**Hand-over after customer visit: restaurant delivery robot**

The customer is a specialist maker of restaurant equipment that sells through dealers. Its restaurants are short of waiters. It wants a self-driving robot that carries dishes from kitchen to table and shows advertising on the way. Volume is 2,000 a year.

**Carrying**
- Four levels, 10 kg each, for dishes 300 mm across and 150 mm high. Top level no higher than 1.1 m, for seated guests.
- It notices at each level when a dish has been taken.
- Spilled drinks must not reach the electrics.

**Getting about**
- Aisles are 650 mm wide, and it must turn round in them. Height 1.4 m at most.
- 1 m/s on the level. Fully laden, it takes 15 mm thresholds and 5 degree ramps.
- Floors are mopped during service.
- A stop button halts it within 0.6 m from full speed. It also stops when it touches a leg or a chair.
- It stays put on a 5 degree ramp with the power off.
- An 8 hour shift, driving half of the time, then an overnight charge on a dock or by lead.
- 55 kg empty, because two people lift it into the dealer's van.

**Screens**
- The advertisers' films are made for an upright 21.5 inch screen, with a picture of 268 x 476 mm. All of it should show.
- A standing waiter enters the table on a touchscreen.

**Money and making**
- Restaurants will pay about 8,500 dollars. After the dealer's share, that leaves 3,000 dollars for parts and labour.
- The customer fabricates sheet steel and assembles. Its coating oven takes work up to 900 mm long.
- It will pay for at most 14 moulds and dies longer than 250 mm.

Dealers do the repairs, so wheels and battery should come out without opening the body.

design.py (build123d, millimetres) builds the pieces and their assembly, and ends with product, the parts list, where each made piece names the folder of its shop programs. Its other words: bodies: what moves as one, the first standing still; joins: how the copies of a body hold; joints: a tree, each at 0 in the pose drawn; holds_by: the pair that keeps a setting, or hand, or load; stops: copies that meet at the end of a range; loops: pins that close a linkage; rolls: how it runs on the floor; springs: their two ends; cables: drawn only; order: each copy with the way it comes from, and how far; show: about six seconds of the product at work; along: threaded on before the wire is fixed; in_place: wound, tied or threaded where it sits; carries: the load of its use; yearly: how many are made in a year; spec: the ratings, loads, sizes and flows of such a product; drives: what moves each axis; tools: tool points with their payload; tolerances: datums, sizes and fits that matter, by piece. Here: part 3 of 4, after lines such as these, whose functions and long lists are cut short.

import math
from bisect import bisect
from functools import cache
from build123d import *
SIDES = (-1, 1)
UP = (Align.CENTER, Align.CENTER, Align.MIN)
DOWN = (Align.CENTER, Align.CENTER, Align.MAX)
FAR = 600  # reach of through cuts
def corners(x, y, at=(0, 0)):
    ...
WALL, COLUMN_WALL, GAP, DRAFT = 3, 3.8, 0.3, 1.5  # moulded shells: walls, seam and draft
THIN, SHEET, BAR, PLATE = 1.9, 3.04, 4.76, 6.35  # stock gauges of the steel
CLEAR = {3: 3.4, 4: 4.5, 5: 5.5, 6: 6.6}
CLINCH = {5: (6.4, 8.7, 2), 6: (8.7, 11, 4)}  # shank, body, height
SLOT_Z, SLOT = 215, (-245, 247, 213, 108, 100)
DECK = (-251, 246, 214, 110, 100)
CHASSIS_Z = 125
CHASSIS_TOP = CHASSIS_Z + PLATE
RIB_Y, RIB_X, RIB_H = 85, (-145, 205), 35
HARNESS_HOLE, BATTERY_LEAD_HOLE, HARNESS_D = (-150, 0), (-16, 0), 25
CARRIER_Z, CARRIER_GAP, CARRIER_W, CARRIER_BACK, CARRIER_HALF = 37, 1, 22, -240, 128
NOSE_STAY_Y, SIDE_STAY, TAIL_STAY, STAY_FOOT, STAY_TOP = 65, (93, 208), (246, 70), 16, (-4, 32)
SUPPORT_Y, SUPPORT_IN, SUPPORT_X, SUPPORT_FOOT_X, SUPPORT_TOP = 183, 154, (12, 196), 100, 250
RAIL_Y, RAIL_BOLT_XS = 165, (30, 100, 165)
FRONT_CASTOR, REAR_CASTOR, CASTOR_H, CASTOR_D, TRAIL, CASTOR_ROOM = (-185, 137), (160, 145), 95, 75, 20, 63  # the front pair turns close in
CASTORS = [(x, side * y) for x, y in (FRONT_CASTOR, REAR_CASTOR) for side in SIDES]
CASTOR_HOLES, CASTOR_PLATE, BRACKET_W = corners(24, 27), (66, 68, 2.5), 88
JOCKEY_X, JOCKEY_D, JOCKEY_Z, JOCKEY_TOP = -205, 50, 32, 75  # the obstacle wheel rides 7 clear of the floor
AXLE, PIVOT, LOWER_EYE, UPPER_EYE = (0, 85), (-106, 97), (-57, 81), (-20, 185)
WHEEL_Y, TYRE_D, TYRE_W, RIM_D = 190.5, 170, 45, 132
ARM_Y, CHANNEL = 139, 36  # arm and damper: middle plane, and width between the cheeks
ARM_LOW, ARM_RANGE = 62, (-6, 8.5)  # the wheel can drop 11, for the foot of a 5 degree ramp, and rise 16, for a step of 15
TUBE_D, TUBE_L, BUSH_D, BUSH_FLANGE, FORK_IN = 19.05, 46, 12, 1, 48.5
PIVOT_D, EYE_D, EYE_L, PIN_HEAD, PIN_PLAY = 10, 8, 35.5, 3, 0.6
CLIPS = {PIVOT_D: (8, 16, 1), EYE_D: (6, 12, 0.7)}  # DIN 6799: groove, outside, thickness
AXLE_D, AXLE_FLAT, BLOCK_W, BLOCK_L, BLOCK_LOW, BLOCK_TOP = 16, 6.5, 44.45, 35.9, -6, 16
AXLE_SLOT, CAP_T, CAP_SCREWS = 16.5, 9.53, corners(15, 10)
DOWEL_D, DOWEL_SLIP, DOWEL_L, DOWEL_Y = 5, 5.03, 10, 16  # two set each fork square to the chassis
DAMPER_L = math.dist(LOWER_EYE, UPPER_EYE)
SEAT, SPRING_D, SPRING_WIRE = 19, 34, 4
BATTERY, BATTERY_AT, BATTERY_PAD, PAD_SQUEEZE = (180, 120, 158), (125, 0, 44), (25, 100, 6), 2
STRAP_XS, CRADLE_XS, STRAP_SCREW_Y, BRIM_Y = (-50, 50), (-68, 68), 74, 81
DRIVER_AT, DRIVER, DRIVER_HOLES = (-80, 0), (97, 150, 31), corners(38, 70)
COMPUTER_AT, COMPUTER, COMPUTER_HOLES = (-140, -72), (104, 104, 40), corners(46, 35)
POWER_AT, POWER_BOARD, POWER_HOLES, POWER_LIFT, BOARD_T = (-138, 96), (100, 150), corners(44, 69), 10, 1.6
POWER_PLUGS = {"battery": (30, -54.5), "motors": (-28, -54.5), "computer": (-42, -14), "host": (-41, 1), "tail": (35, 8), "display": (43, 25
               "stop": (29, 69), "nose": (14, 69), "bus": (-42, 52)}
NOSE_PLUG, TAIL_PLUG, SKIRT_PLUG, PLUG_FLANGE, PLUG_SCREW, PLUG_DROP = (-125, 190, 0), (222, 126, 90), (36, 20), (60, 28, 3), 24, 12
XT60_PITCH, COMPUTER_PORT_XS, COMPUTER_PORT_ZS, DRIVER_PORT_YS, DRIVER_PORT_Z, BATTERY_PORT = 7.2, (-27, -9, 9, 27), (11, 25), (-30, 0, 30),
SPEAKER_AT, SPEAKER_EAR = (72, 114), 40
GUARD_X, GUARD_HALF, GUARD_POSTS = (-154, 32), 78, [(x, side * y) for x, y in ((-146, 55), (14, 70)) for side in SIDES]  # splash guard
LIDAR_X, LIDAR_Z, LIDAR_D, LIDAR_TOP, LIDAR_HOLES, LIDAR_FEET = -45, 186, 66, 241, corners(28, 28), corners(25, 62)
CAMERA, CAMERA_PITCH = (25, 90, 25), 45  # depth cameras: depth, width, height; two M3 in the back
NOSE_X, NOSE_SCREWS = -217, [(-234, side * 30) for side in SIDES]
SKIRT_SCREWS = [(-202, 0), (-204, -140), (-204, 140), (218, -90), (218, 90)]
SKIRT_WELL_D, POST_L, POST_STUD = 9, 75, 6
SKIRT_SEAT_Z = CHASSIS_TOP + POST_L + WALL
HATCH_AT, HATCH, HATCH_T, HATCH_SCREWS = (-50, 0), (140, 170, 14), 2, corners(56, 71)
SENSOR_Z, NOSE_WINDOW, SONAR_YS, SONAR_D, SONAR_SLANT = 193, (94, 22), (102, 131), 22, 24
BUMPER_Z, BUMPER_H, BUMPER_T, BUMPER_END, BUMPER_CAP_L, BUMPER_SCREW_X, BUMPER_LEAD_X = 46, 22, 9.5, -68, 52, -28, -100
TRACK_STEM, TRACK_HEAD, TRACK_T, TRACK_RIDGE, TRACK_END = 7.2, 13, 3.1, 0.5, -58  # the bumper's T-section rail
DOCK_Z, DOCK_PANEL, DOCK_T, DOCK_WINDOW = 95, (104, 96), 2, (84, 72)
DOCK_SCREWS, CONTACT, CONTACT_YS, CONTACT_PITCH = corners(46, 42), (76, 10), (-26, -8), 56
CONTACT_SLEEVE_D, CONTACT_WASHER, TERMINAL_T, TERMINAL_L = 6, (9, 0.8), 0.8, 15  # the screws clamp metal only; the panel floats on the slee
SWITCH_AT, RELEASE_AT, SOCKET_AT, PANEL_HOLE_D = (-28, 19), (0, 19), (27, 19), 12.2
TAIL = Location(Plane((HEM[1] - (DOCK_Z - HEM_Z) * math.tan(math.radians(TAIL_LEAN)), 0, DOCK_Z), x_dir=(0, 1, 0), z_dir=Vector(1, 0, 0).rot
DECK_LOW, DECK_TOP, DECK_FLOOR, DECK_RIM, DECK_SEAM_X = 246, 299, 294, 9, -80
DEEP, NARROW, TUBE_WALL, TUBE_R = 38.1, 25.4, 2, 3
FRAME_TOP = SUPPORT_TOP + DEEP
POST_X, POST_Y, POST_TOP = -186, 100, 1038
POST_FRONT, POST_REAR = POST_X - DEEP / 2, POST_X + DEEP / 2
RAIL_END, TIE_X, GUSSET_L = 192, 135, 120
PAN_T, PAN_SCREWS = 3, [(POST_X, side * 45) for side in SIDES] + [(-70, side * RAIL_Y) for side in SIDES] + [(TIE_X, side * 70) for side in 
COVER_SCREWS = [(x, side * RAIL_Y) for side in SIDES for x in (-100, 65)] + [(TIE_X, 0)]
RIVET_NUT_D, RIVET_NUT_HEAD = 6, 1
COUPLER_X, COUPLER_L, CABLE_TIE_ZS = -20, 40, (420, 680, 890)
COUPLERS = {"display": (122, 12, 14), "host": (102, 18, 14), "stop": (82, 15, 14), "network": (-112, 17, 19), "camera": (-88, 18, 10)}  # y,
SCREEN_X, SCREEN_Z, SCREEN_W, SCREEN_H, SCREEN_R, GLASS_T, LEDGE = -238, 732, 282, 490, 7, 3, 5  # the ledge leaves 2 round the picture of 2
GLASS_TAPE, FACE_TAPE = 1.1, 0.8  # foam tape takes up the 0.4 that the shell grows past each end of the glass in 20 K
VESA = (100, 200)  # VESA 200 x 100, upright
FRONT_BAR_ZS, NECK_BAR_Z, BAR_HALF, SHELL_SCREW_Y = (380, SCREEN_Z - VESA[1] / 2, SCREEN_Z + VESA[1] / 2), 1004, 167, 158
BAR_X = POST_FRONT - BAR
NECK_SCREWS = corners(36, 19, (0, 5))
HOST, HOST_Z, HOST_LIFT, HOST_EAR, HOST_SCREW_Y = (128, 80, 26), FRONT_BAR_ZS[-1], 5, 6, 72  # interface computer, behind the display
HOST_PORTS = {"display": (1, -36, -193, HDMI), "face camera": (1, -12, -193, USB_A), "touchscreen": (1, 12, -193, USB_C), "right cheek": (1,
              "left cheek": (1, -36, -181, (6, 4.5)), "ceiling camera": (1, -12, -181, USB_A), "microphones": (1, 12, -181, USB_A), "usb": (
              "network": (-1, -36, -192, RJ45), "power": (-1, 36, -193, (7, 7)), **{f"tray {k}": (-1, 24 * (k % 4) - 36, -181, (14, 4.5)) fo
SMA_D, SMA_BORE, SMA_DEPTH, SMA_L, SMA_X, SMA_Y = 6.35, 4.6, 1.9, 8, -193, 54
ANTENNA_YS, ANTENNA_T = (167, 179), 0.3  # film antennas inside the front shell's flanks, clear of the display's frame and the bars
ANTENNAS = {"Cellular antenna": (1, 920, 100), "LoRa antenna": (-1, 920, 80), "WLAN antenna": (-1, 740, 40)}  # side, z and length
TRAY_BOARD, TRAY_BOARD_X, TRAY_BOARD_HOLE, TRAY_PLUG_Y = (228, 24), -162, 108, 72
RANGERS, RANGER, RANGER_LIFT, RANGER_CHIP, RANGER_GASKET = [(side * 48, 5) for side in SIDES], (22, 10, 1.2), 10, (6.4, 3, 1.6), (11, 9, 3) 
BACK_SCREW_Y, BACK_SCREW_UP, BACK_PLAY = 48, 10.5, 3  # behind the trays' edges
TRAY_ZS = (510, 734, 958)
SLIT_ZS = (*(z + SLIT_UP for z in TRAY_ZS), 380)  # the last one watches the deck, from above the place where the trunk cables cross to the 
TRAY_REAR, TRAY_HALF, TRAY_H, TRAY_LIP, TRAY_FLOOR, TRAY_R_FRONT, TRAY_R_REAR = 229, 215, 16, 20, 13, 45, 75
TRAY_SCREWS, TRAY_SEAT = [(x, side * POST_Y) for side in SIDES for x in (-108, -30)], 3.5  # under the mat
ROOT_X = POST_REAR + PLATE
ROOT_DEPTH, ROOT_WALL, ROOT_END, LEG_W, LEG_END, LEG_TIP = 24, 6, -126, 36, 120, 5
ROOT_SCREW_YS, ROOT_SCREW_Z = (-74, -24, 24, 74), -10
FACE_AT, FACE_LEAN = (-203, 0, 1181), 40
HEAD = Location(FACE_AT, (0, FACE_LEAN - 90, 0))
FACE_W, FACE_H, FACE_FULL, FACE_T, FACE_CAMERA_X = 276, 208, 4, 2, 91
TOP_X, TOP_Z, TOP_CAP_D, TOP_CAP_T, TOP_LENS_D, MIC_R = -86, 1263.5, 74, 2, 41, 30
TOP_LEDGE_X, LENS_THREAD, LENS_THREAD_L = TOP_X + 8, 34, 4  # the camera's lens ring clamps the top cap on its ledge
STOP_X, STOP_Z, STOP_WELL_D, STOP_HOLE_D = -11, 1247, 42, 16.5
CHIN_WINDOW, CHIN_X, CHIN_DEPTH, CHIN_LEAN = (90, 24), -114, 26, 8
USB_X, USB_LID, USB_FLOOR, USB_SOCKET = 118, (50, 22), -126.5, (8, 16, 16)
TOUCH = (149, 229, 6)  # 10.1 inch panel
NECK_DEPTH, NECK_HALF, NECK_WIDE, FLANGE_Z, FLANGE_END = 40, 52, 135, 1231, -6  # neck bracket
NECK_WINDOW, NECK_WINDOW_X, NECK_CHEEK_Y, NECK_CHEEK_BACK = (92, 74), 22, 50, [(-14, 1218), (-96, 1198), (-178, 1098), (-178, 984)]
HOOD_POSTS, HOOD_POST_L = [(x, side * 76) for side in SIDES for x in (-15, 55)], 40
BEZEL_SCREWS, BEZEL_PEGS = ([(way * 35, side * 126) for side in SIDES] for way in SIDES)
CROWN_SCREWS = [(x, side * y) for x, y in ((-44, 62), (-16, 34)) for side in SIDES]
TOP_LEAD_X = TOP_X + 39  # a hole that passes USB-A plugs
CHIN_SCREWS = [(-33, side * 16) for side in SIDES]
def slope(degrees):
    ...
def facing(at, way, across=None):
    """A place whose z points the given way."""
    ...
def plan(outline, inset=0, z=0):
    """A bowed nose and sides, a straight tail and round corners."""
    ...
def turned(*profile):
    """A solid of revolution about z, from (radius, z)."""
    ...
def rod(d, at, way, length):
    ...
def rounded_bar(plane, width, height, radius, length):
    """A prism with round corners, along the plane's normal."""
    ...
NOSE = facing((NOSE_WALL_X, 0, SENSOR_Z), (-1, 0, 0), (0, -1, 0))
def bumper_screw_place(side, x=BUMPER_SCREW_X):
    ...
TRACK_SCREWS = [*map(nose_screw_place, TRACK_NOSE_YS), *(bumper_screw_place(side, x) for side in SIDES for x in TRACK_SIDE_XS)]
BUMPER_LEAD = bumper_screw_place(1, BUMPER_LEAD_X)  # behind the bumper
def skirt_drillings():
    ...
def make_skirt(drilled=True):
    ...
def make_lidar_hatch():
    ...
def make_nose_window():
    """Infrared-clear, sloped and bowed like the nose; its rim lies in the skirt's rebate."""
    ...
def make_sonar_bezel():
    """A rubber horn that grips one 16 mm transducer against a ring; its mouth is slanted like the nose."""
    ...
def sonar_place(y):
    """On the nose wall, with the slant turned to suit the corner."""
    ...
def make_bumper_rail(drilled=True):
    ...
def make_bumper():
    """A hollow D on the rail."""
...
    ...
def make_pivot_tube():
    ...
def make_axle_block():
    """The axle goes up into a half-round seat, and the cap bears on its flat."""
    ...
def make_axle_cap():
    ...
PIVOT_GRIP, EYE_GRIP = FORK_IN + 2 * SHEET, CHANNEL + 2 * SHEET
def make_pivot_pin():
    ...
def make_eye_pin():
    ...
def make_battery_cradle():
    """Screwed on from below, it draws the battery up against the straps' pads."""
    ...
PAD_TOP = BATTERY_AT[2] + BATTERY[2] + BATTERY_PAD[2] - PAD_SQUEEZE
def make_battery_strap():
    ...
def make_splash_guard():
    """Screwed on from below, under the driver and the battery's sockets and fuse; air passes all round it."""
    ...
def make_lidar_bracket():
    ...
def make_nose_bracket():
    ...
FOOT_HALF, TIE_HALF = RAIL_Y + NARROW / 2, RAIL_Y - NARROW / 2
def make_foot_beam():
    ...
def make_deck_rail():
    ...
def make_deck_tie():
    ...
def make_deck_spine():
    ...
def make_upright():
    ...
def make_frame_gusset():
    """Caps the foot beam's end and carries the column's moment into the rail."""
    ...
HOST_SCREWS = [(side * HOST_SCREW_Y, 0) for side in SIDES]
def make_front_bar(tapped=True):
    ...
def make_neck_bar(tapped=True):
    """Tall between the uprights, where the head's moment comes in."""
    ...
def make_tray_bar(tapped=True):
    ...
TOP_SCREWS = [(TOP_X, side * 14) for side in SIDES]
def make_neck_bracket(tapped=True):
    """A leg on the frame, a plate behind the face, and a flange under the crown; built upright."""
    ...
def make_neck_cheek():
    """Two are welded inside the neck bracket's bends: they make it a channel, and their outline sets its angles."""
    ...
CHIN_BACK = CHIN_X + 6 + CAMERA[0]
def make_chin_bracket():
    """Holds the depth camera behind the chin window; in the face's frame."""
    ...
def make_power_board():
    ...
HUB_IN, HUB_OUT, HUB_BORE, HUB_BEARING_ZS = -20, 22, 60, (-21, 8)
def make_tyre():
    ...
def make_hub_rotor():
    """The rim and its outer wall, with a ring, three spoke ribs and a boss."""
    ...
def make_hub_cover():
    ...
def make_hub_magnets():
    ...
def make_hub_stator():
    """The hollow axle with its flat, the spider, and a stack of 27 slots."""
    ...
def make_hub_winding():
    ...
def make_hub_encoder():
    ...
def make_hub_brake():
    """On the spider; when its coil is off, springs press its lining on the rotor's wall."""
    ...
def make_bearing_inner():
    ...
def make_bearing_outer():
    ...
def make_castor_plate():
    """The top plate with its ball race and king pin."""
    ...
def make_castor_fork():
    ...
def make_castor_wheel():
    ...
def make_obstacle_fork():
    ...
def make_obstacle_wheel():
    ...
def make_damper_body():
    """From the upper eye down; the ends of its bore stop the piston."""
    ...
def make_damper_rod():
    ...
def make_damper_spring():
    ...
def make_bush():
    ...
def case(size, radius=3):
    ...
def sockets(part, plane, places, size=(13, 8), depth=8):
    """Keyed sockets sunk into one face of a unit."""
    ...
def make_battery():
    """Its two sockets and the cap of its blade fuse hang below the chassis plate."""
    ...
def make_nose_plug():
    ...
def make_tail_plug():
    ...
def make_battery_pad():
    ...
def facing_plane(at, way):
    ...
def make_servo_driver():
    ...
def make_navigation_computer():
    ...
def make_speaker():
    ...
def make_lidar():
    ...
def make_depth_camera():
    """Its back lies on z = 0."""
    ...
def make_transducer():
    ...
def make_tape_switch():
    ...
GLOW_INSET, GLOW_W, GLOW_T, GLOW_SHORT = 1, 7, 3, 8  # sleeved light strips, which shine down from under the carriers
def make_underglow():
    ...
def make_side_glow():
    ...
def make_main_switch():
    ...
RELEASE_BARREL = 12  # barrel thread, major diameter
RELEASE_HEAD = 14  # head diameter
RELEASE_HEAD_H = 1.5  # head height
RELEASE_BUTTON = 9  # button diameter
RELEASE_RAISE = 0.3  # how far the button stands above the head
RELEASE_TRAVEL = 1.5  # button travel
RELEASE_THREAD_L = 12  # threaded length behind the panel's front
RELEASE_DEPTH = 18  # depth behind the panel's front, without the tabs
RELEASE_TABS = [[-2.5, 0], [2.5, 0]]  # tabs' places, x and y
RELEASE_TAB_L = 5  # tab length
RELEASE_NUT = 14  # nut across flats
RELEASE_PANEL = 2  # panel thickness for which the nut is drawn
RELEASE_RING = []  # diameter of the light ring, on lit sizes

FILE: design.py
def make_release_body():
    with BuildPart() as body:
        with Locations((0, 0, RELEASE_HEAD_H / 2)):
            Cylinder(RELEASE_HEAD / 2, RELEASE_HEAD_H)
        chamfer(body.edges().sort_by(Axis.Z)[-1], 0.8)
        with Locations((0, 0, -RELEASE_THREAD_L / 2)):
            Cylinder(RELEASE_BARREL / 2, RELEASE_THREAD_L)
        with Locations((0, 0, -RELEASE_DEPTH / 2)):
            Cylinder(RELEASE_BARREL / 2 - 1, RELEASE_DEPTH)  # plastic switch block
        with Locations(*[(x, y, -RELEASE_DEPTH - RELEASE_TAB_L / 2) for x, y in RELEASE_TABS]):
            Box(0.5, 2.2 if RELEASE_BARREL < 14 else 2.8, RELEASE_TAB_L)
        with Locations(*[Location((x, y, -RELEASE_DEPTH - RELEASE_TAB_L + 2), (0, 90, 0)) for x, y in RELEASE_TABS]):
            Cylinder(0.6, 1, mode=Mode.SUBTRACT)
        for ring in RELEASE_RING:  # light ring round the button
            with Locations((0, 0, RELEASE_HEAD_H)):
                Cylinder(ring / 2, 0.5, mode=Mode.SUBTRACT)
        with Locations((0, 0, RELEASE_HEAD_H - 2.6 - RELEASE_TRAVEL)):
            Cylinder(RELEASE_BUTTON / 2 + 0.1, 9, align=(Align.CENTER, Align.CENTER, Align.MIN), mode=Mode.SUBTRACT)
    return body.part


def make_release_button():
    with BuildPart() as button:
        with Locations((0, 0, RELEASE_HEAD_H - 2.5)):
            Cylinder(RELEASE_BUTTON / 2, 2.5 + RELEASE_RAISE, align=(Align.CENTER, Align.CENTER, Align.MIN))
        fillet(button.edges().sort_by(Axis.Z)[-1], 0.25)
    return button.part


def make_release_nut():
    with BuildPart() as nut:
        with BuildSketch(Plane.XY.offset(-RELEASE_PANEL)):
            RegularPolygon(RELEASE_NUT / 2, 6, major_radius=False)
            Circle(RELEASE_BARREL / 2 + 0.04, mode=Mode.SUBTRACT)
        extrude(amount=-3)
    return nut.part


def ring(bore, outside, height):
    return turned((bore / 2, 0), (outside / 2, 0), (outside / 2, height), (bore / 2, height))


def make_ring_terminal():
    with BuildPart() as p:
        with BuildSketch():
            Circle(3.3)
            Rectangle(TERMINAL_L - 6, 3.6, align=(Align.MIN, Align.CENTER))
            Circle(1.6, mode=Mode.SUBTRACT)
        extrude(amount=TERMINAL_T)
        add(rod(4, (TERMINAL_L, 0, 2), (-1, 0, 0), 7))
    return p.part


def make_charge_socket():
    return turned((0, -14), (6, -14), (6, 0), (6.9, 0), (6.9, 2), (3.15, 2), (3.15, -8), (1.2, -8), (1.2, 0), (0, 0))


DISPLAY_HUMP, DISPLAY_PORT = (150, 250), (20, 5)


def make_display():
    """A 21.5 inch open-frame panel, with its driver in a hump; its back lies on z = 0."""
    depth = BAR_X - (SCREEN_X + GLASS_T + GLASS_TAPE + WALL + 0.7)
    with BuildPart() as p:
        add([case((*DISPLAY_HUMP, depth - 11), 6), rounded_bar(Plane.XY.offset(depth - 11), 292, 495, 2, 11)])
        add([rod(4, (*at, 0), (0, 0, 1), 9) for at in corners(VESA[0] / 2, VESA[1] / 2)], mode=Mode.SUBTRACT)
    return sockets(p.part, Plane((0, DISPLAY_HUMP[1] / 2, DISPLAY_PORT[1]), x_dir=(-1, 0, 0), z_dir=(0, 1, 0)), [(side * DISPLAY_PORT[0], 0) for side in SIDES], (15, 6))


def make_display_glass():
    return case((SCREEN_W, SCREEN_H, GLASS_T), SCREEN_R)


def make_glass_tape():
    with BuildPart() as p:
        with BuildSketch():
            RectangleRounded(SCREEN_W, SCREEN_H, SCREEN_R)
            offset(amount=-LEDGE, mode=Mode.SUBTRACT)
        extrude(amount=-GLASS_TAPE)
    return p.part


def make_face_tape():
    with BuildPart() as p:
        extrude(face_outline(), FACE_TAPE, dir=(0, 0, 1))
        extrude(face_outline(-7), FACE_TAPE, dir=(0, 0, 1), mode=Mode.SUBTRACT)
    return p.part


def make_tray_ranger():
    """A small board on a five-pin header, which holds its chip close behind the window."""
    with BuildPart() as p:
        Box(12.7, 2.5, RANGER_LIFT, align=UP)
        with Locations((0, 0, RANGER_LIFT)):
            Box(*RANGER, align=UP)
        with Locations((0, 0, RANGER_LIFT + RANGER[2])):
            Box(*RANGER_CHIP, align=UP)
    return p.part


def make_ranger_gasket():
    """Keeps out the light bar, and what the window throws back from the emitter; drawn before it is squeezed."""
    with BuildPart() as p:
        add(case(RANGER_GASKET, 1))
        Box(*RANGER_CHIP, align=UP, mode=Mode.SUBTRACT)
        with GridLocations(4, 0, 2, 1):
            Hole(1.5)
    return p.part


def make_face_glass():
    with BuildPart() as p:
        extrude(face_outline(), FACE_T, dir=(0, 0, -1))
        with Locations((FACE_CAMERA_X, 0)):
            Hole(4.6)
    return p.part


def make_touchscreen():
    return case(TOUCH, 1.5)


def make_face_camera():
    with BuildPart() as p:
        add(case((14, 34, 6), 2))
        add(turned((0, 6), (4.5, 6), (4.5, 10.6), (3, 10.6), (2, 9.8), (0, 9.8)))
    return p.part


CAMERA_RIM = TOP_Z - TOP_CAP_T - FLANGE_Z


def make_ceiling_camera():
    """The top cap lies on its rim."""
    h, r, neck = CAMERA_RIM, TOP_LENS_D / 2 - 0.3, LENS_THREAD / 2
    with BuildPart() as p:
        add(turned((0, 0), (r, 0), (r, h), (neck, h), (neck, h - LENS_THREAD_L - 1), (neck - 2, h - LENS_THREAD_L - 1), (neck - 2, h + TOP_CAP_T + 1), (0, h + TOP_CAP_T + 1)))
        add([rod(3, (0, y, 0), (0, 0, 1), 7) for x, y in TOP_SCREWS], mode=Mode.SUBTRACT)
    return p.part


def make_lens_ring():
    """Screws into the camera; a pin spanner turns it."""
    r, neck, low = TOP_LENS_D / 2, LENS_THREAD / 2, -TOP_CAP_T - LENS_THREAD_L
    with BuildPart() as p:
        add(turned((neck - 1.8, low), (neck, low), (neck, 0), (r, 0), (r, 0.8), (r - 0.7, 1.5), (neck - 1.8, 1.5)))
        with Locations(*((0, side * (neck + 0.5), 1.5) for side in SIDES)):
            Hole(0.8, 1)
    return p.part


def make_microphone_array():
    """A ring board under a gasket, with six sound ports, and a socket below for its lead."""
    with BuildPart() as p:
        add(turned((TOP_LENS_D / 2 + 1, -4), (MIC_R + 4, -4), (MIC_R + 4, 0), (TOP_LENS_D / 2 + 1, 0)))
        with PolarLocations(MIC_R, 6):
            Hole(1.5, 2)
        with Locations((MIC_R, 0, -4)):
            Box(5, 10, 4, align=DOWN)
    return sockets(p.part, Plane((MIC_R, 0, -8), x_dir=(0, 1, 0), z_dir=(0, 0, -1)), [(0, -0.3)], (8, 2), 3)


def antenna_jack(side, z):
    """The foot of the jack on the computer's end that is nearer to an antenna, and the way it points."""
    way = Vector(0, 0, math.copysign(1, z - HOST_Z))
    return Vector(SMA_X, side * SMA_Y, HOST_Z) + way * HOST[1] / 2, way


def make_interface_computer():
    """A finned case on two ears, which lift it over the display's screws; z = 0 is the bar."""
    with BuildPart() as p:
        add(rounded_bar(Plane.XY.offset(HOST_LIFT), *HOST[:2], 3, HOST[2] + 4))
        with Locations((0, 0, HOST_LIFT + HOST[2])):
            with GridLocations(9, 0, 13, 1):
                Box(5, HOST[1], 5, align=UP, mode=Mode.SUBTRACT)
        with Locations(*HOST_SCREWS):
            add(case((20, 20, HOST_EAR)))
            Hole(CLEAR[4] / 2, 2 * HOST_EAR)
        for side, z, length in ANTENNAS.values():
            foot, way = antenna_jack(side, z)
            with Locations(facing_plane((foot.Y, foot.Z - HOST_Z, foot.X - POST_FRONT), (0, way.Z, 0))):
                Cylinder(SMA_D / 2, SMA_L, align=UP)
                with Locations((0, 0, SMA_L)):
                    Hole(SMA_BORE / 2, SMA_DEPTH)
    unit = p.part
    for end, y, x, mouth in HOST_PORTS.values():
        unit = sockets(unit, facing_plane((y, end * HOST[1] / 2, x - POST_FRONT), (0, end, 0)), [(0, 0)], mouth)
    return unit


@cache
def antenna_section():
    """A strip that follows the front shell's right flank."""
    with BuildSketch() as s:
        add(plan(DECK, COLUMN_WALL))
        add(plan(DECK, COLUMN_WALL + ANTENNA_T), mode=Mode.SUBTRACT)
        with Locations((0, ANTENNA_YS[0])):
            Rectangle(FAR, ANTENNA_YS[1] - ANTENNA_YS[0], align=(Align.MAX, Align.MIN), mode=Mode.INTERSECT)
    return s.sketch


def make_antenna(length):
    with BuildPart() as p:
        extrude(antenna_section(), length / 2, both=True)
    return p.part


def antenna_place(side, z):
    return Pos(0, 0, z) * Rot(90 - side * 90, 0, 0)


def make_usb_socket():
    with BuildPart() as p:
        Box(*USB_SOCKET, align=UP)
        Box(USB_SOCKET[0] + 3, USB_SOCKET[1] + 3, 1, align=DOWN)
        with Locations(*((0, side * USB_SOCKET[1] / 2, WALL + 0.1) for side in SIDES)):  # sprung barbs
            Box(4, 1.2, 2, align=UP)
        with Locations((0, 0, -1)):
            Box(5.1, 12.5, 9, align=UP, mode=Mode.SUBTRACT)  # USB type A
    return p.part


def coupler(name):
    """Joins a lead from the base to its lead in the column."""
    y, width, height = COUPLERS[name]
    body = case((COUPLER_L, width, height), 1)
    for way in SIDES:
        body = sockets(body, facing_plane((way * COUPLER_L / 2, 0, height / 2), (way, 0, 0)), [(0, 0)], (width - 4, height - 4))
    return body


def make_cable_tie():
    """Round an upright, with the cables on its -y side."""
    x, y = DEEP / 2, NARROW / 2
    with BuildPart() as p:
        with BuildSketch(mode=Mode.PRIVATE) as loop:
            Polygon((x, y), (-x, y), (-x, -y), (-9, -y - 5.1), (9, -y - 5.1), (x, -y), align=None)
            fillet(loop.vertices(), TUBE_R - 0.1)
        with BuildSketch():
            offset(loop.sketch, 1.2)
            with Locations((0, y + 3)):
                Rectangle(7, 5)
            add(loop.sketch, mode=Mode.SUBTRACT)
        extrude(amount=2.4, both=True)
    return p.part


def make_cheek_led():
    return case((40, 8, 2), 1)


STOP_TRAVEL = 4


def make_stop_body():
    return turned((0, -20), (7, -20), (7, -11), (8, -11), (8, 0), (10, 0), (10, 3), (5, 3), (5, 2), (5.8, 2), (5.8, -STOP_TRAVEL - 0.5), (0, -STOP_TRAVEL - 0.5))


def make_stop_head():
    return turned((0, -0.5), (5.7, -0.5), (5.7, 2), (4.95, 2), (4.95, 8), (13.5, 8), (14.5, 9), (14.5, 23), (13, 24), (0, 24))


# ---- Standard parts

def shank(d, length, point=0):
    return [(0, -length), (0.1 * d, -length), (d / 2, 0.8 * d - length)] if point else [(0, -length), (0.38 * d, -length), (d / 2, 0.12 * d - length)]


def recessed(profile, top, across, depth):
    with BuildPart() as p:
        add(turned(*profile))
        with BuildSketch(Plane.XY.offset(top)):
            RegularPolygon(across / 2, 6, major_radius=False)
        extrude(amount=-depth, mode=Mode.SUBTRACT)
    return p.part


@cache
def cap_screw(d, length):
    r, key = {3: (2.75, 2.5), 4: (3.5, 3), 5: (4.25, 4), 6: (5, 5)}[d]
    return recessed([*shank(d, length), (d / 2, 0), (r, 0), (r, 0.9 * d), (0.9 * r, d), (0, d)], d, key, 0.55 * d)


@cache
def button_screw(d, length):
    r, h = 0.95 * d, 0.55 * d
    return recessed([*shank(d, length), (d / 2, 0), (r, 0), (r, 0.15 * h), (0.75 * r, 0.65 * h), (0.42 * r, h), (0, h)], h, {3: 2, 4: 2.5}[d], 0.6 * h)


@cache
def countersunk_screw(d, length):
    return recessed([*shank(d, length), (d / 2, -0.62 * d), (1.12 * d, 0), (0, 0)], 0, {3: 2, 4: 2.5}[d], 0.44 * d)


@cache
def tapping_screw(d, length):
    r, h = 0.95 * d, 0.83 * d
    with BuildPart() as p:
        add(turned(*shank(d, length, 1), (d / 2, 0), (r, 0), (r, 0.58 * h), (0.65 * r, h), (0, h)))
        with Locations((0, 0, h)):
            for turn in (0, 90):
                Box(d, d / 5, h / 2, rotation=(0, 0, turn), align=DOWN, mode=Mode.SUBTRACT)
    return p.part


@cache
def nut(d, across, height):
    with BuildPart() as p:
        with BuildSketch():
            RegularPolygon(across / 2, 6, major_radius=False)
            Circle(d / 2, mode=Mode.SUBTRACT)
        extrude(amount=height)
    return p.part


def make_lock_nut():
    with BuildPart() as p:
        add([nut(3, 5.5, 2.4), turned((1.5, 2.4), (2.6, 2.4), (2.2, 4), (1.5, 4))])
    return p.part


def make_rivet_nut():
    r = RIVET_NUT_D / 2
    return turned((2, -10), (r - 0.4, -10), (r, -9.6), (r, 0), (4.5, 0), (4.5, RIVET_NUT_HEAD), (2.35, RIVET_NUT_HEAD), (2.35, -5.5), (2, -5.5))


@cache
def clinch_nut(d):
    neck, body, height = CLINCH[d]
    return turned((d / 2, -0.9), (neck / 2, -0.9), (neck / 2, 0), (body / 2, 0), (body / 2, height), (d / 2, height))


@cache
def standoff(d, length, stud):
    with BuildPart() as p:
        with BuildSketch():
            RegularPolygon({3: 2.75, 4: 3.5}[d], 6, major_radius=False)
        extrude(amount=length)
        Cylinder(d / 2, stud, align=DOWN)
        add(rod(d, (0, 0, length), (0, 0, -1), standoff_depth(d, length)), mode=Mode.SUBTRACT)
    return p.part


def standoff_depth(d, length):
    return min(2.5 * d, length - 2)


@cache
def e_clip(d):
    groove, outside, t = CLIPS[d]
    with BuildPart() as p:
        with BuildSketch():
            Circle(outside / 2)
            Circle(groove / 2, mode=Mode.SUBTRACT)
            Polygon((0, -0.4 * groove), (outside, -0.62 * groove), (outside, 0.62 * groove), (0, 0.4 * groove), align=None, mode=Mode.SUBTRACT)
        extrude(amount=t)
    return p.part


def make_dowel():
    r = DOWEL_D / 2
    return turned((0, 0), (r - 0.5, 0), (r, 0.5), (r, DOWEL_L - 0.5), (r - 0.5, DOWEL_L), (0, DOWEL_L))


def make_insert():
    return turned((2, -8), (2.5, -8), (2.5, 0), (2, 0))


def snap_bushing(d, panel, wall):
    r = d / 2
    return turned((r - wall, -2.5), (r - 0.4, -2.5), (r + 0.4, -0.05), (r - 0.05, -0.05), (r - 0.05, panel), (r + wall, panel), (r + wall, panel + 1.5), (r - wall, panel + 1.5))


def make_grommet():
    return snap_bushing(HARNESS_D, PLATE, 2)


def make_lead_bush():
    """Lines the hole through skirt and rail for the bumper's lead."""
    r, length = CLEAR[3] / 2, WALL + TRACK_T - 0.1
    return turned((1.45, -0.8), (3, -0.8), (3, 0), (r, 0), (r, length), (1.45, length))


def make_head_grommet():
    return snap_bushing(HARNESS_D, SHEET, 2)


# ---- Places

ABOVE, BELOW, AHEAD, ASTERN = (0, 0, 1), (0, 0, -1), (-1, 0, 0), (1, 0, 0)
FRAME_Z = SUPPORT_TOP + DEEP / 2
HOOD_SEAT = -NECK_DEPTH - SHEET - HOOD_POST_L
FACE_CAMERA_Z = FACE_FLOOR - FACE_WALL - 6
HANGERS = [(x, y, CASTOR_H) for x, y in CASTORS] + [(JOCKEY_X, 0, JOCKEY_TOP)]
SONARS = [side * y for side in SIDES for y in SONAR_YS]
STAYS = [(CARRIER_BACK, side * NOSE_STAY_Y, 0) for side in SIDES]  # x, y, turn; then three for each side carrier
STAYS += [(x, side * y, side * turn) for side in SIDES for x, y, turn in ((-SIDE_STAY[0], SIDE_STAY[1], -90), (*SIDE_STAY, -90), (*TAIL_STAY, 180))]
GLOW_Z = CARRIER_Z - GLOW_T / 2


def level(points, z, way=ABOVE):
    return [facing((x, y, z), way, (1, 0, 0)) for x, y in points]


def outward(at, y):
    """On both sides, with z along the axle and y down."""
    return [facing((at[0], side * y, at[1]), (0, side, 0), (side, 0, 0)) for side in SIDES]


def on_column(x, points, way=ASTERN):
    return [facing((x, y, z), way, (0, way[0], 0)) for y, z in points]


def on_tail(points, z, way=ABOVE):
    return [TAIL * place for place in level(points, z, way)]


def on_head(points, z, way=ABOVE):
    return [HEAD * place for place in level(points, z, way)]


def clip_places(at, d, grip):
    return [place * Location((0, 0, -grip - PIN_PLAY - 0.05 - CLIPS[d][2]), (0, 0, -90)) for place in outward(at, ARM_Y + grip / 2)]


def spot(x, y, z):
    return (HEAD * Pos(x, y, z)).position


if __name__ == "__main__":
    hubs = outward(AXLE, WHEEL_Y)
    dampers = [Location((UPPER_EYE[0], side * ARM_Y, UPPER_EYE[1]), (0, math.degrees(math.atan2(UPPER_EYE[0] - LOWER_EYE[0], UPPER_EYE[1] - LOWER_EYE[1])), 0)) for side in SIDES]
    arms = [Pos(0, side * ARM_Y) for side in SIDES]
    castors = [Pos(x, y, CASTOR_H) for x, y in CASTORS]
    trays = [Pos(0, 0, z) for z in TRAY_ZS]
    slits = [Pos(0, 0, z) for z in SLIT_ZS]
    rangers = [(y, z + up) for z in SLIT_ZS for y, up in RANGERS]
    flipped = [Rot(90 - side * 90, 0, 0) for side in SIDES]
    antennas = {name: antenna_place(side, z) * make_antenna(length) for name, (side, z, length) in ANTENNAS.items()}

    def copies(piece, places):
        return [piece.moved(place) for place in places]

    assembly = Compound(children=[
        Pos(0, 0, CHASSIS_Z) * make_chassis_plate(),  # Chassis plate-1
        *copies(make_chassis_rib(), [Location((0, side * RIB_Y, CHASSIS_Z), (90, 0, 0)) for side in SIDES]),  # Chassis rib
        *copies(make_castor_bracket(), castors),  # Castor bracket
        Pos(HANGERS[-1]) * make_obstacle_bracket(),  # Obstacle bracket-1
        *copies(clinch_nut(5), [place for x, y, z in HANGERS for place in level(shifted((x, y), CASTOR_HOLES), z + SHEET)]),  # Castor nut
        *copies(make_carrier_stay(), [Location((x, y, CARRIER_Z + BAR), (90, turn, 0)) for x, y, turn in STAYS]),  # Carrier stay
        Pos(0, 0, CARRIER_Z) * make_bumper_carrier(),  # Bumper carrier-1
        *copies(make_side_carrier(), [Pos(0, 0, CARRIER_Z + BAR / 2) * flip for flip in flipped]),  # Side carrier
        Pos(0, -SUPPORT_Y, CHASSIS_TOP) * make_left_deck_support(),  # Left deck support-1
        Pos(0, SUPPORT_Y, CHASSIS_TOP) * make_right_deck_support(),  # Right deck support-1
        *copies(clinch_nut(6), level([(x, side * RAIL_Y) for side in SIDES for x in RAIL_BOLT_XS], SUPPORT_TOP - SHEET, BELOW)),  # Support nut
        *copies(make_castor_plate(), castors),  # Castor plate
        *copies(make_castor_fork(), castors),  # Castor fork
        *copies(make_castor_wheel(), [facing((x + TRAIL, y, CASTOR_D / 2), (0, 1, 0)) for x, y in CASTORS]),  # Castor wheel
        Pos(HANGERS[-1]) * make_obstacle_fork(),  # Obstacle fork-1
        facing((JOCKEY_X, 0, JOCKEY_Z), (0, 1, 0)) * make_obstacle_wheel(),  # Obstacle wheel-1
        *copies(cap_screw(5, 10), [place for x, y, z in HANGERS for place in level(shifted((x, y), CASTOR_HOLES), z - CASTOR_PLATE[2], BELOW)]),  # Castor screw
        *copies(make_pivot_fork(), [arm * Location((PIVOT[0], 0, CHASSIS_Z), (180, 0, 0)) for arm in arms]),  # Pivot fork
        *copies(cap_screw(6, 10), level(FORK_SCREWS, CHASSIS_Z - SHEET, BELOW)),  # Fork screw
        *copies(make_dowel(), level(FORK_DOWELS, CHASSIS_TOP, BELOW)),  # Fork dowel
        *copies(make_damper_lug(), [arm * Location((0, side * (CHANNEL + SHEET) / 2, CHASSIS_TOP), (90, 0, 0)) for arm in arms for side in SIDES]),  # Damper lug
        *copies(make_swing_arm(), [arm * Pos(0, 0, ARM_LOW) for arm in arms]),  # Swing arm
        *copies(make_pivot_tube(), outward(PIVOT, ARM_Y)),  # Pivot tube
        *copies(make_bush(), [facing((PIVOT[0], side * ARM_Y + end * TUBE_L / 2, PIVOT[1]), (0, end, 0)) for side in SIDES for end in SIDES]),  # Pivot bush
        *copies(make_axle_block(), [arm * Pos(0, 0, AXLE[1]) for arm in arms]),  # Axle block
        *copies(make_axle_cap(), [arm * Pos(0, 0, AXLE[1] - AXLE_FLAT) for arm in arms]),  # Axle cap
        *copies(cap_screw(5, 16), [arm * place for arm in arms for place in level(CAP_SCREWS, AXLE[1] - AXLE_FLAT - CAP_T, BELOW)]),  # Axle screw
        *copies(make_pivot_pin(), outward(PIVOT, ARM_Y + PIVOT_GRIP / 2)),  # Pivot pin
        *copies(e_clip(PIVOT_D), clip_places(PIVOT, PIVOT_D, PIVOT_GRIP)),  # Pivot clip
        *copies(make_eye_pin(), outward(LOWER_EYE, ARM_Y + EYE_GRIP / 2) + outward(UPPER_EYE, ARM_Y + EYE_GRIP / 2)),  # Eye pin
        *copies(e_clip(EYE_D), clip_places(LOWER_EYE, EYE_D, EYE_GRIP) + clip_places(UPPER_EYE, EYE_D, EYE_GRIP)),  # Eye clip
        *copies(make_damper_body(), dampers),  # Damper body
        *copies(make_damper_rod(), dampers),  # Damper rod
        *copies(make_damper_spring(), [place * Pos(0, 0, SEAT - DAMPER_L) for place in dampers]),  # Damper spring
        *copies(make_hub_stator(), hubs),  # Hub stator
        *copies(make_hub_winding(), hubs),  # Hub winding
        *copies(make_hub_encoder(), hubs),  # Hub encoder
        *copies(make_hub_brake(), hubs),  # Hub brake
        *copies(make_bearing_inner(), [hub * Pos(0, 0, z) for hub in hubs for z in HUB_BEARING_ZS]),  # Hub bearing inner ring
        *copies(make_bearing_outer(), [hub * Pos(0, 0, z) for hub in hubs for z in HUB_BEARING_ZS]),  # Hub bearing outer ring
        *copies(make_hub_rotor(), hubs),  # Hub rotor
        *copies(make_hub_magnets(), hubs),  # Hub magnets
        *copies(make_hub_cover(), hubs),  # Hub cover
        *copies(make_tyre(), hubs),  # Tyre
        Pos(*BATTERY_AT[:2], CHASSIS_Z - THIN) * make_battery_cradle(),  # Battery cradle-1
        *copies(cap_screw(5, 8), level(CRADLE_SCREWS, CHASSIS_Z - THIN, BELOW)),  # Cradle screw
        Pos(BATTERY_AT) * make_battery(),  # Battery-1
        *copies(make_battery_strap(), [Pos(BATTERY_AT[0] + x, 0, CHASSIS_TOP) for x in STRAP_XS]),  # Battery strap
        *copies(make_battery_pad(), level([(BATTERY_AT[0] + x, 0) for x in STRAP_XS], PAD_TOP, BELOW)),  # Battery pad
        *copies(cap_screw(5, 8), level(STRAP_SCREWS, CHASSIS_TOP + THIN)),  # Strap screw
        level([DRIVER_AT], CHASSIS_Z, BELOW)[0] * make_servo_driver(),  # Servo driver-1
        *copies(make_speaker(), level([(SPEAKER_AT[0], side * SPEAKER_AT[1]) for side in SIDES], CHASSIS_Z, BELOW)),  # Speaker
        *copies(cap_screw(4, 8), level(shifted(DRIVER_AT, DRIVER_HOLES) + SPEAKER_SCREWS, CHASSIS_Z - 3, BELOW)),  # Underside screw
        *copies(standoff(4, POST_L, POST_STUD), level(GUARD_POSTS, CHASSIS_Z, BELOW)),  # Guard post
        Pos(0, 0, CHASSIS_Z - POST_L - WALL) * make_splash_guard(),  # Splash guard-1
        *copies(button_screw(4, 10), level(GUARD_POSTS, CHASSIS_Z - POST_L - WALL, BELOW)),  # Guard screw
        Pos(*COMPUTER_AT, CHASSIS_TOP) * make_navigation_computer(),  # Navigation computer-1
        *copies(cap_screw(4, 8), level(shifted(COMPUTER_AT, COMPUTER_HOLES), CHASSIS_TOP + 3)),  # Computer screw
        *copies(standoff(3, POWER_LIFT, 6), level(CHASSIS_TAPS[3], CHASSIS_TOP)),  # Board standoff
        Pos(*POWER_AT, CHASSIS_TOP + POWER_LIFT) * make_power_board(),  # Power board-1
        *copies(cap_screw(3, 6), level(CHASSIS_TAPS[3], CHASSIS_TOP + POWER_LIFT + BOARD_T)),  # Board screw
        *copies(make_grommet(), level([HARNESS_HOLE, BATTERY_LEAD_HOLE], CHASSIS_Z)),  # Grommet
        Pos(0, 0, CHASSIS_TOP) * SKIRT_PLUGS[0] * make_nose_plug(),  # Nose plug-1
        Pos(0, 0, CHASSIS_TOP) * SKIRT_PLUGS[1] * make_tail_plug(),  # Tail plug-1
        *copies(cap_screw(4, 8), level(PLUG_SCREWS, CHASSIS_TOP + PLUG_FLANGE[2])),  # Plug screw
        Pos(LIDAR_X, 0, CHASSIS_TOP) * make_lidar_bracket(),  # Lidar bracket-1
        Pos(LIDAR_X, 0, LIDAR_Z) * make_lidar(),  # Lidar-1
        *copies(cap_screw(3, 8), level(shifted((LIDAR_X, 0), LIDAR_HOLES), LIDAR_Z - THIN, BELOW)),  # Lidar screw
        Pos(0, 0, CHASSIS_TOP) * make_nose_bracket(),  # Nose bracket-1
        *copies(cap_screw(4, 8), level(NOSE_SCREWS + shifted((LIDAR_X, 0), LIDAR_FEET), CHASSIS_TOP + THIN)),  # Bracket screw
        *copies(make_depth_camera(), on_column(NOSE_X, [(0, SENSOR_Z)], AHEAD) + [HEAD * facing((CHIN_BACK, 0, -CHIN_DEPTH), AHEAD, (0, 1, 0))]),  # Depth camera
        *copies(cap_screw(3, 6), on_column(NOSE_X + THIN, [(side * CAMERA_PITCH / 2, SENSOR_Z) for side in SIDES])),  # Camera screw
        *copies(cap_screw(3, 6), [HEAD * place for place in on_column(CHIN_BACK + THIN, [(side * CAMERA_PITCH / 2, -CHIN_DEPTH) for side in SIDES])]),  # Camera screw
        *copies(standoff(4, POST_L, POST_STUD), level(SKIRT_SCREWS, CHASSIS_TOP)),  # Skirt post
        make_skirt(),  # Skirt-1
        *copies(button_screw(4, 10), level(SKIRT_SCREWS, SKIRT_SEAT_Z)),  # Skirt screw

        Pos(*HATCH_AT, SLOT_Z - HATCH_T) * make_lidar_hatch(),  # Lidar hatch-1
        *copies(tapping_screw(2.9, 9.5), level(shifted(HATCH_AT, HATCH_SCREWS), SLOT_Z)),  # Hatch screw
        NOSE * make_nose_window(),  # Nose window-1
        *copies(make_sonar_bezel(), map(sonar_place, SONARS)),  # Sonar bezel
        *copies(make_transducer(), map(sonar_place, SONARS)),  # Ultrasonic transducer
        Pos(0, 0, BUMPER_Z) * make_bumper_rail(),  # Bumper rail-1
        *copies(countersunk_screw(3, 12), [place * Pos(0, 0, TRACK_T - 0.02) for place in TRACK_SCREWS]),  # Bumper screw
        BUMPER_LEAD * Pos(0, 0, -WALL) * make_lead_bush(),  # Lead bush-1
        Pos(0, 0, BUMPER_Z) * make_bumper(),  # Bumper-1
        Pos(0, 0, BUMPER_Z) * make_tape_switch(),  # Bumper switch-1
        *copies(make_bumper_cap(), map(bumper_screw_place, SIDES)),  # Bumper cap
        Pos(0, 0, GLOW_Z) * make_underglow(),  # Underglow strip-1
        *copies(make_side_glow(), [Pos(0, 0, GLOW_Z) * flip for flip in flipped]),  # Side glow strip
        TAIL * make_dock_panel(),  # Dock panel-1
        *copies(button_screw(3, 12), on_tail(DOCK_SCREWS, DOCK_T) + [bumper_screw_place(side) * Pos(0, 0, WALL) for side in SIDES]),  # Trim screw
        *copies(make_lock_nut(), [place * Location((0, 0, -WALL), (180, 0, 0)) for place in skirt_drillings()]),  # Trim nut
        *copies(make_dock_contact(), on_tail([(0, y) for y in CONTACT_YS], DOCK_T)),  # Dock contact
        *copies(countersunk_screw(3, 12), on_tail(CONTACT_SCREWS, DOCK_T + SHEET - 0.04)),  # Contact screw
        *copies(ring(3.2, CONTACT_SLEEVE_D, DOCK_T), on_tail(CONTACT_SCREWS, 0)),  # Contact sleeve
        *copies(ring(3.2, *CONTACT_WASHER), on_tail(CONTACT_SCREWS, 0, BELOW)),  # Contact washer
        *copies(make_ring_terminal(), on_tail(CONTACT_SCREWS[:2], -CONTACT_WASHER[1], BELOW)),  # Contact terminal
        *copies(make_lock_nut(), on_tail(CONTACT_SCREWS[:2], -CONTACT_WASHER[1] - TERMINAL_T, BELOW) + on_tail(CONTACT_SCREWS[2:], -CONTACT_WASHER[1], BELOW)),  # Contact nut
        on_tail([SWITCH_AT], DOCK_T)[0] * make_main_switch(),  # Main switch-1
        on_tail([RELEASE_AT], DOCK_T)[0] * make_release_body(),  # Release switch-1
        on_tail([RELEASE_AT], DOCK_T)[0] * make_release_button(),  # Release button-1
        on_tail([RELEASE_AT], DOCK_T)[0] * make_release_nut(),  # Release nut-1
        on_tail([SOCKET_AT], DOCK_T)[0] * make_charge_socket(),  # Charge socket-1
        on_tail([SOCKET_AT], 0, BELOW)[0] * nut(12, 14, 4.3),  # Socket nut-1
        Location((POST_X, -FOOT_HALF, FRAME_Z), (0, 0, 90)) * make_foot_beam(),  # Foot beam-1
        *copies(make_deck_rail(), [Pos(POST_REAR, side * RAIL_Y, FRAME_Z) for side in SIDES]),  # Deck rail
        Location((TIE_X, -TIE_HALF, FRAME_Z), (0, 0, 90)) * make_deck_tie(),  # Deck tie-1
        Pos(POST_REAR, 0, FRAME_Z) * make_deck_spine(),  # Deck spine-1
        *copies(make_frame_gusset(), [Location((POST_FRONT, side * (FOOT_HALF + SHEET / 2), FRAME_Z), (90, 0, 0)) for side in SIDES]),  # Frame gusset
        *copies(make_upright(), [Location((POST_X, side * POST_Y, FRAME_TOP), (0, -90, 0)) for side in SIDES]),  # Upright
        *copies(make_front_bar(), on_column(BAR_X, [(0, z) for z in FRONT_BAR_ZS])),  # Front bar
        on_column(BAR_X, [(0, NECK_BAR_Z)])[0] * make_neck_bar(),  # Neck bar-1
        *copies(make_tray_bar(), on_column(POST_REAR, [(0, z) for z in TRAY_ZS])),  # Tray bar
        Pos(0, 0, SUPPORT_TOP - PAN_T) * make_deck_pan(),  # Deck pan-1
        *copies(tapping_screw(4.2, 9.5), level(PAN_SCREWS, SUPPORT_TOP - PAN_T, BELOW)),  # Pan screw
        *copies(make_rivet_nut(), level(COVER_SCREWS, FRAME_TOP)),  # Cover nut
        Pos(COUPLER_X, COUPLERS["host"][0], SUPPORT_TOP) * coupler("host"),  # Power coupler-1
        Pos(COUPLER_X, COUPLERS["display"][0], SUPPORT_TOP) * coupler("display"),  # Display coupler-1
        Pos(COUPLER_X, COUPLERS["stop"][0], SUPPORT_TOP) * coupler("stop"),  # Stop coupler-1
        Pos(COUPLER_X, COUPLERS["network"][0], SUPPORT_TOP) * coupler("network"),  # Network coupler-1
        Pos(COUPLER_X, COUPLERS["camera"][0], SUPPORT_TOP) * coupler("camera"),  # Camera coupler-1
        *copies(make_cable_tie(), [Location((POST_X, side * POST_Y, z), (0, 0, 90 - side * 90)) for side in SIDES for z in CABLE_TIE_ZS]),  # Cable tie
        *copies(cap_screw(6, 12), level([(x, side * RAIL_Y) for side in SIDES for x in RAIL_BOLT_XS], SUPPORT_TOP + TUBE_WALL)),  # Rail screw
        on_column(BAR_X, [(0, SCREEN_Z)], AHEAD)[0] * make_display(),  # Display-1
        *copies(cap_screw(4, 12), on_column(POST_FRONT, corners(VESA[0] / 2, VESA[1] / 2, (0, SCREEN_Z)))),  # Display screw
        on_column(POST_FRONT, [(0, HOST_Z)])[0] * make_interface_computer(),  # Interface computer-1
        *copies(cap_screw(4, 10), on_column(POST_FRONT + HOST_EAR, shifted((0, HOST_Z), HOST_SCREWS))),  # Interface screw
        make_front_shell(),  # Front shell-1
        on_column(SCREEN_X + GLASS_T, [(0, SCREEN_Z)], AHEAD)[0] * make_glass_tape(),  # Glass tape-1
        on_column(SCREEN_X + GLASS_T, [(0, SCREEN_Z)], AHEAD)[0] * make_display_glass(),  # Display glass-1
        *copies(tapping_screw(4.2, 16), on_column(POST_FRONT, FRONT_BOSSES)),  # Front shell screw
        antennas["Cellular antenna"],  # Cellular antenna-1
        antennas["LoRa antenna"],  # LoRa antenna-1
        antennas["WLAN antenna"],  # WLAN antenna-1
        make_rear_shell(),  # Rear shell-1
        *copies(make_sensor_window(), slits),  # Sensor window
        *copies(make_light_bar(), slits),  # Light bar
        *copies(make_tray_board(), on_column(TRAY_BOARD_X, [(0, z) for z in SLIT_ZS])),  # Tray board
        *copies(make_tray_ranger(), on_column(TRAY_BOARD_X + BOARD_T, rangers)),  # Tray ranger
        *copies(make_ranger_gasket(), on_column(TRAY_BOARD_X + BOARD_T + RANGER_LIFT + RANGER[2], rangers)),  # Ranger gasket
        *copies(tapping_screw(2.9, 9.5), on_column(TRAY_BOARD_X, [(side * TRAY_BOARD_HOLE, z) for z in SLIT_ZS for side in SIDES], AHEAD)),  # Tray board screw
        *copies(button_screw(4, 10), on_column(ROOT_X + WALL, [(side * BACK_SCREW_Y, z + BACK_SCREW_UP) for z in TRAY_ZS for side in SIDES])),  # Rear shell screw
        Pos(0, 0, DECK_TOP - 0.5) * make_deck_seal(),  # Deck seal-1
        make_deck_cover(),  # Deck cover-1
        *copies(countersunk_screw(4, 16), level(COVER_SCREWS, DECK_FLOOR - 0.86)),  # Cover screw
        Pos(0, 0, DECK_FLOOR) * make_deck_mat(),  # Deck mat-1
        *copies(make_tray_arm(), trays),  # Tray arm
        *copies(make_arm_seal(), trays),  # Arm seal
        *copies(cap_screw(6, 12), on_column(ROOT_X + ROOT_WALL, [(y, z + ROOT_SCREW_Z) for z in TRAY_ZS for y in ROOT_SCREW_YS])),  # Arm screw
        *copies(make_tray(), trays),  # Tray
        *copies(make_tray_liner(), trays),  # Tray liner
        *copies(make_tray_seal(), trays),  # Tray seal
        *copies(cap_screw(4, 12), [place for z in TRAY_ZS for place in level(TRAY_SCREWS, z + TRAY_SEAT)]),  # Tray screw
        *copies(make_tray_mat(), [tray * Pos(0, 0, TRAY_FLOOR) for tray in trays]),  # Tray mat
        make_neck_bracket(),  # Neck bracket-1
        *copies(make_neck_cheek(), [Location((0, side * NECK_CHEEK_Y, 0), (90, 0, 0)) for side in SIDES]),  # Neck cheek
        *copies(cap_screw(5, 8), on_column(POST_FRONT + SHEET, shifted((0, NECK_BAR_Z), NECK_SCREWS))),  # Neck screw
        Pos(TOP_X, 0, FLANGE_Z) * make_ceiling_camera(),  # Ceiling camera-1
        *copies(cap_screw(3, 8), level(TOP_SCREWS, FLANGE_Z - SHEET, BELOW)),  # Ceiling camera screw
        Pos(TOP_LEAD_X, 0, FLANGE_Z - SHEET) * make_head_grommet(),  # Head grommet-1
        make_crown(),  # Crown-1
        *copies(tapping_screw(4.2, 16), level(CROWN_SCREWS, FLANGE_Z - SHEET, BELOW)),  # Crown screw
        Pos(STOP_X, 0, STOP_Z) * make_stop_body(),  # Stop button body-1
        Pos(STOP_X, 0, STOP_Z) * make_stop_head(),  # Stop button head-1
        level([(STOP_X, 0)], STOP_Z - WALL, BELOW)[0] * nut(16, 19, 4),  # Stop button nut-1
        HEAD * make_hood(),  # Hood-1
        *copies(make_insert(), on_head(HOOD_POSTS, HOOD_SEAT)),  # Hood insert
        *copies(standoff(4, HOOD_POST_L, 8), on_head(HOOD_POSTS, HOOD_SEAT)),  # Hood post
        *copies(cap_screw(4, 10), on_head(HOOD_POSTS, -NECK_DEPTH)),  # Hood screw
        HEAD * Pos(USB_X, 0, USB_FLOOR) * make_usb_socket(),  # USB socket-1
        HEAD * make_usb_lid(),  # USB lid-1
        HEAD * make_chin_bracket(),  # Chin bracket-1
        *copies(cap_screw(3, 6), on_head(CHIN_SCREWS, THIN - NECK_DEPTH)),  # Chin screw
        HEAD * make_bezel(),  # Bezel-1
        *copies(make_insert(), on_head(BEZEL_SCREWS, -NECK_DEPTH, BELOW)),  # Bezel insert
        *copies(cap_screw(4, 10), on_head(BEZEL_SCREWS, -NECK_DEPTH - SHEET, BELOW)),  # Bezel screw
        HEAD * CHIN * make_chin_window(),  # Chin window-1
        *copies(make_cheek_lamp(), [HEAD * cheek_place(side) for side in SIDES]),  # Cheek lamp
        *copies(make_cheek_led(), [HEAD * cheek_place(side) * Pos(0, 0, -5.6) for side in SIDES]),  # Cheek LED strip
        HEAD * Pos(FACE_CAMERA_X, 0, FACE_CAMERA_Z) * make_face_camera(),  # Face camera-1
        HEAD * Pos(0, 0, -FACE_T - TOUCH[2]) * make_touchscreen(),  # Touchscreen-1
        HEAD * Pos(0, 0, FACE_FLOOR) * make_face_tape(),  # Face tape-1
        HEAD * make_face_glass(),  # Face glass-1
        Pos(TOP_X, 0, TOP_Z - TOP_CAP_T) * make_top_cap(),  # Top cap-1
        Pos(TOP_X, 0, TOP_Z - TOP_CAP_T) * make_microphone_array(),  # Microphone array-1
        Pos(TOP_X, 0, TOP_Z) * make_lens_ring(),  # Lens ring-1
    ])


# ---- The product

WHITE, GREY, BLACK, POWDER = "#f1f0f4 plastic", "#b9b8c6 paint", "black plastic", "black paint"
S355 = "structural steel S355"
HUB_MOTOR = "hub servo motor 6.5 inch, 24 V 200 W, 5 N m, 1.2 N m/A, with Hall sensors, 1024-line encoder, spring-applied brake 5 N m and solid tyre"
CASTOR = "twin-wheel swivel castor 75, polyurethane, plate 66 x 68, 60 kg"
JOCKEY = "fixed castor 50 x 22, polyurethane, plate 66 x 68, 40 kg"
# 322 N of preload and its own weight press each wheel down with 187 N, whatever the load; braking with F takes 0.915 F off that, and driving adds as much.
# Empty (61.8 kg, 33 ahead of the axle, 376 high), the rear castors lift at about 1.1 m/s2, barely above the stop button's ramp; it then stands on its front castors, and would tip at 3.3
DAMPER = "coil-over damper, 110 between eyes, stroke 13, with spring 23 N/mm, 86 free and 72 fitted"
STOP = "emergency stop button 16 mm, short body, 29 mm head, twist release, 2 NC"
ROCKER = "rectangular rocker switch 21 x 15, cut-out 19.2 x 13, 1-pole, 10 A"
RELEASE = "panel push button 12 mm, momentary, flush, 2 A"
CODE_CAMERA = "infrared code camera with fill light and screw-in lens ring, USB, 5 V 1.5 W"
ANTENNA = "self-adhesive film antenna 16 wide, with RG178 lead and SMA plug"
FOAM_STRIP = "self-adhesive closed-cell EPDM foam strip"
SOCKET = "DC barrel socket, panel 5.5 x 2.5, M12, 30 V 7 A"


def made(material, finish, *names):
    return {name: {"folder": name.lower().replace(" ", "_"), "material": material, "finish": finish} for name in names}


def bought(what, material, finish, grams, threads=()):
    return {"bought": what, "material": material, "finish": finish, "grams": grams, **({"threads": list(threads)} if threads else {})}


def standard(what, *names):
    return {name: {"bought": what} for name in names}


def thread(d, z0, z1, at=(0, 0), male=False, pitch=None):
    return {"male": male, "d": d, "pitch": pitch or {3: 0.5, 4: 0.7}[d], "from": [*at, z0], "to": [*at, z1]}


def post(d, length, stud, grams):
    return bought(f"male-female hexagon standoff M{d} x {length} + {stud}, brass", "brass", "brass", grams, [thread(d, 0, -stud, male=True), thread(d, length, length - standoff_depth(d, length))])


def some(name, *numbers):
    """Copies by number; one number n alone means 1 to n."""
    return [f"{name}-{k}" for k in (range(1, numbers[0] + 1) if len(numbers) == 1 else range(numbers[0], numbers[1] + 1))]


def nth(name, k, each):
    return some(name, (k - 1) * each + 1, k * each)


def put(what, way=None, travel=30):
    what = [what] if isinstance(what, str) else what
    return {"put": what, "from": list(way), "travel": travel} if way else {"put": what}


def group(name, way, travel, *steps):
    return [{"group": name, "steps": list(steps)}, put("@" + name, way, travel)]


def joined(kind, one, *others):
    return [[one, other, kind] for other in others]


def hub_fixed(k):
    return [f"Hub stator-{k}", f"Hub winding-{k}", f"Hub encoder-{k}", f"Hub brake-{k}", *nth("Hub bearing inner ring", k, 2)]


def hub_turning(k):
    return [f"Hub rotor-{k}", f"Hub magnets-{k}", f"Hub cover-{k}", f"Tyre-{k}", *nth("Hub bearing outer ring", k, 2)]


DECK_COUPLERS = [f"{name} coupler-1" for name in ("Display", "Power", "Stop", "Network", "Camera")]
ANTENNA_COPIES = [f"{name}-1" for name in ANTENNAS]
WHEELS = [(1, -1, "left"), (2, 1, "right")]
FACE_OUT, FACE_UP = spot(0, 0, 1) - FACE_AT, spot(1, 0, 0) - FACE_AT
TAIL_OUT = TAIL.z_axis.direction
DAMPER_WAY = Vector(UPPER_EYE[0] - LOWER_EYE[0], 0, UPPER_EYE[1] - LOWER_EYE[1]).normalized()


def point(at, y):
    return Vector(at[0], y, at[1])


def wheel_steps(k, side, name):
    out = (0, side, 0)
    return [
        *group(f"{name} arm", BELOW, 90, put(f"Swing arm-{k}"), put(f"Pivot tube-{k}", out, 60), put(f"Axle block-{k}", ABOVE, 40),
               put(f"Pivot bush-{2 * k - 1}", (0, -1, 0), 15), put(f"Pivot bush-{2 * k}", (0, 1, 0), 15)),
        put(f"Pivot pin-{k}", out, 70), put(f"Pivot clip-{k}", BELOW),
        put([f"Damper body-{k}", f"Damper rod-{k}", f"Damper spring-{k}"], ABOVE, 140),
        put([f"Eye pin-{k}", f"Eye pin-{k + 2}"], out, 60), put(f"Eye clip-{k}", BELOW, 15), put(f"Eye clip-{k + 2}", BELOW, 15),
        put(hub_fixed(k) + hub_turning(k), BELOW, 190), put(f"Axle cap-{k}", BELOW), put(nth("Axle screw", k, 4), BELOW)]


def tray_steps(k):
    return [*group(f"tray arm {k}", ASTERN, 60, put(f"Tray arm-{k}"), put(f"Arm seal-{k}", AHEAD, 30)), put(nth("Arm screw", k, 4), ASTERN, 45),
            *group(f"tray {k}", ASTERN, 400, put(f"Tray-{k}"), put(f"Tray liner-{k}", BELOW, 10), put(f"Tray seal-{k}", AHEAD, 10)),
            put(nth("Tray screw", k, 4), ABOVE, 40), put(f"Tray mat-{k}", ABOVE, 10)]


def skirt_bolt(screw, number, place):
    """A screw through the skirt's wall, and the trim nut of that number inside."""
    return [put(screw, place.z_axis.direction, 20), put(f"Trim nut-{number}", -place.z_axis.direction, 10)]


# ---- Cables; each ends in a keyed, latching plug (at the dock panel, a terminal) that is left undrawn

BEND = 3.3  # radius, in diameters
LANE_Z, DECK_LANE_Z, UNDER_Z, WALL_Z = 196, 268, 88, 152  # over the chassis, inside the deck, under the chassis, and along the skirt's wall
HEAD_LANES, FACE_LANE = {-193: -56, -186: -62, -181: -68}, -22  # the depth in the head that each x in the column leads to; and between the face and the neck bracket
POLES = ((-1, "black rubber"), (1, "red rubber"))
BOARD_TOP = CHASSIS_TOP + POWER_LIFT + BOARD_T
DRIVER_ENDS, DRIVER_Z = [DRIVER_AT[0] + way * (DRIVER[0] / 2 - 8) for way in SIDES], CHASSIS_Z - DRIVER_PORT_Z


def cable(d, *way, finish="black rubber"):
    """Straight runs from plug to plug, with an arc at each corner."""
    way = [Vector(p) for p in way]
    through = [(way[0], way[1] - way[0])]
    for a, b, c in zip(way, way[1:], way[2:]):
        before, after = (b - a).normalized(), (c - b).normalized()
        reach = BEND * d * slope(before.get_angle(after) / 2)
        through += [(b - before * reach, before), (b + after * reach, after)] if reach > 0.3 else [(b, after)]
    through.append((way[-1], way[-1] - way[-2]))
    return {"d": d, "finish": finish, "through": [["body", at, heading.normalized()] for at, heading in through]}


def pair(d, across, *way):
    """A black and a red wire side by side."""
    return [cable(d, *(Vector(p) + Vector(across) * pole * d / 2 for p in way), finish=colour) for pole, colour in POLES]


def power_plug(name, z=LANE_Z, dy=0):
    x, y = shifted(POWER_AT, [POWER_PLUGS[name]])[0]
    return [(x, y + dy, BOARD_TOP), (x, y + dy, z)]


def computer_port(side, column, row, out):
    x, y, z = COMPUTER_AT[0] + COMPUTER_PORT_XS[column], COMPUTER_AT[1] + side * COMPUTER[1] / 2, CHASSIS_TOP + COMPUTER_PORT_ZS[row]
    return [(x, y - side * 8, z), (x, y + side * out, z)]
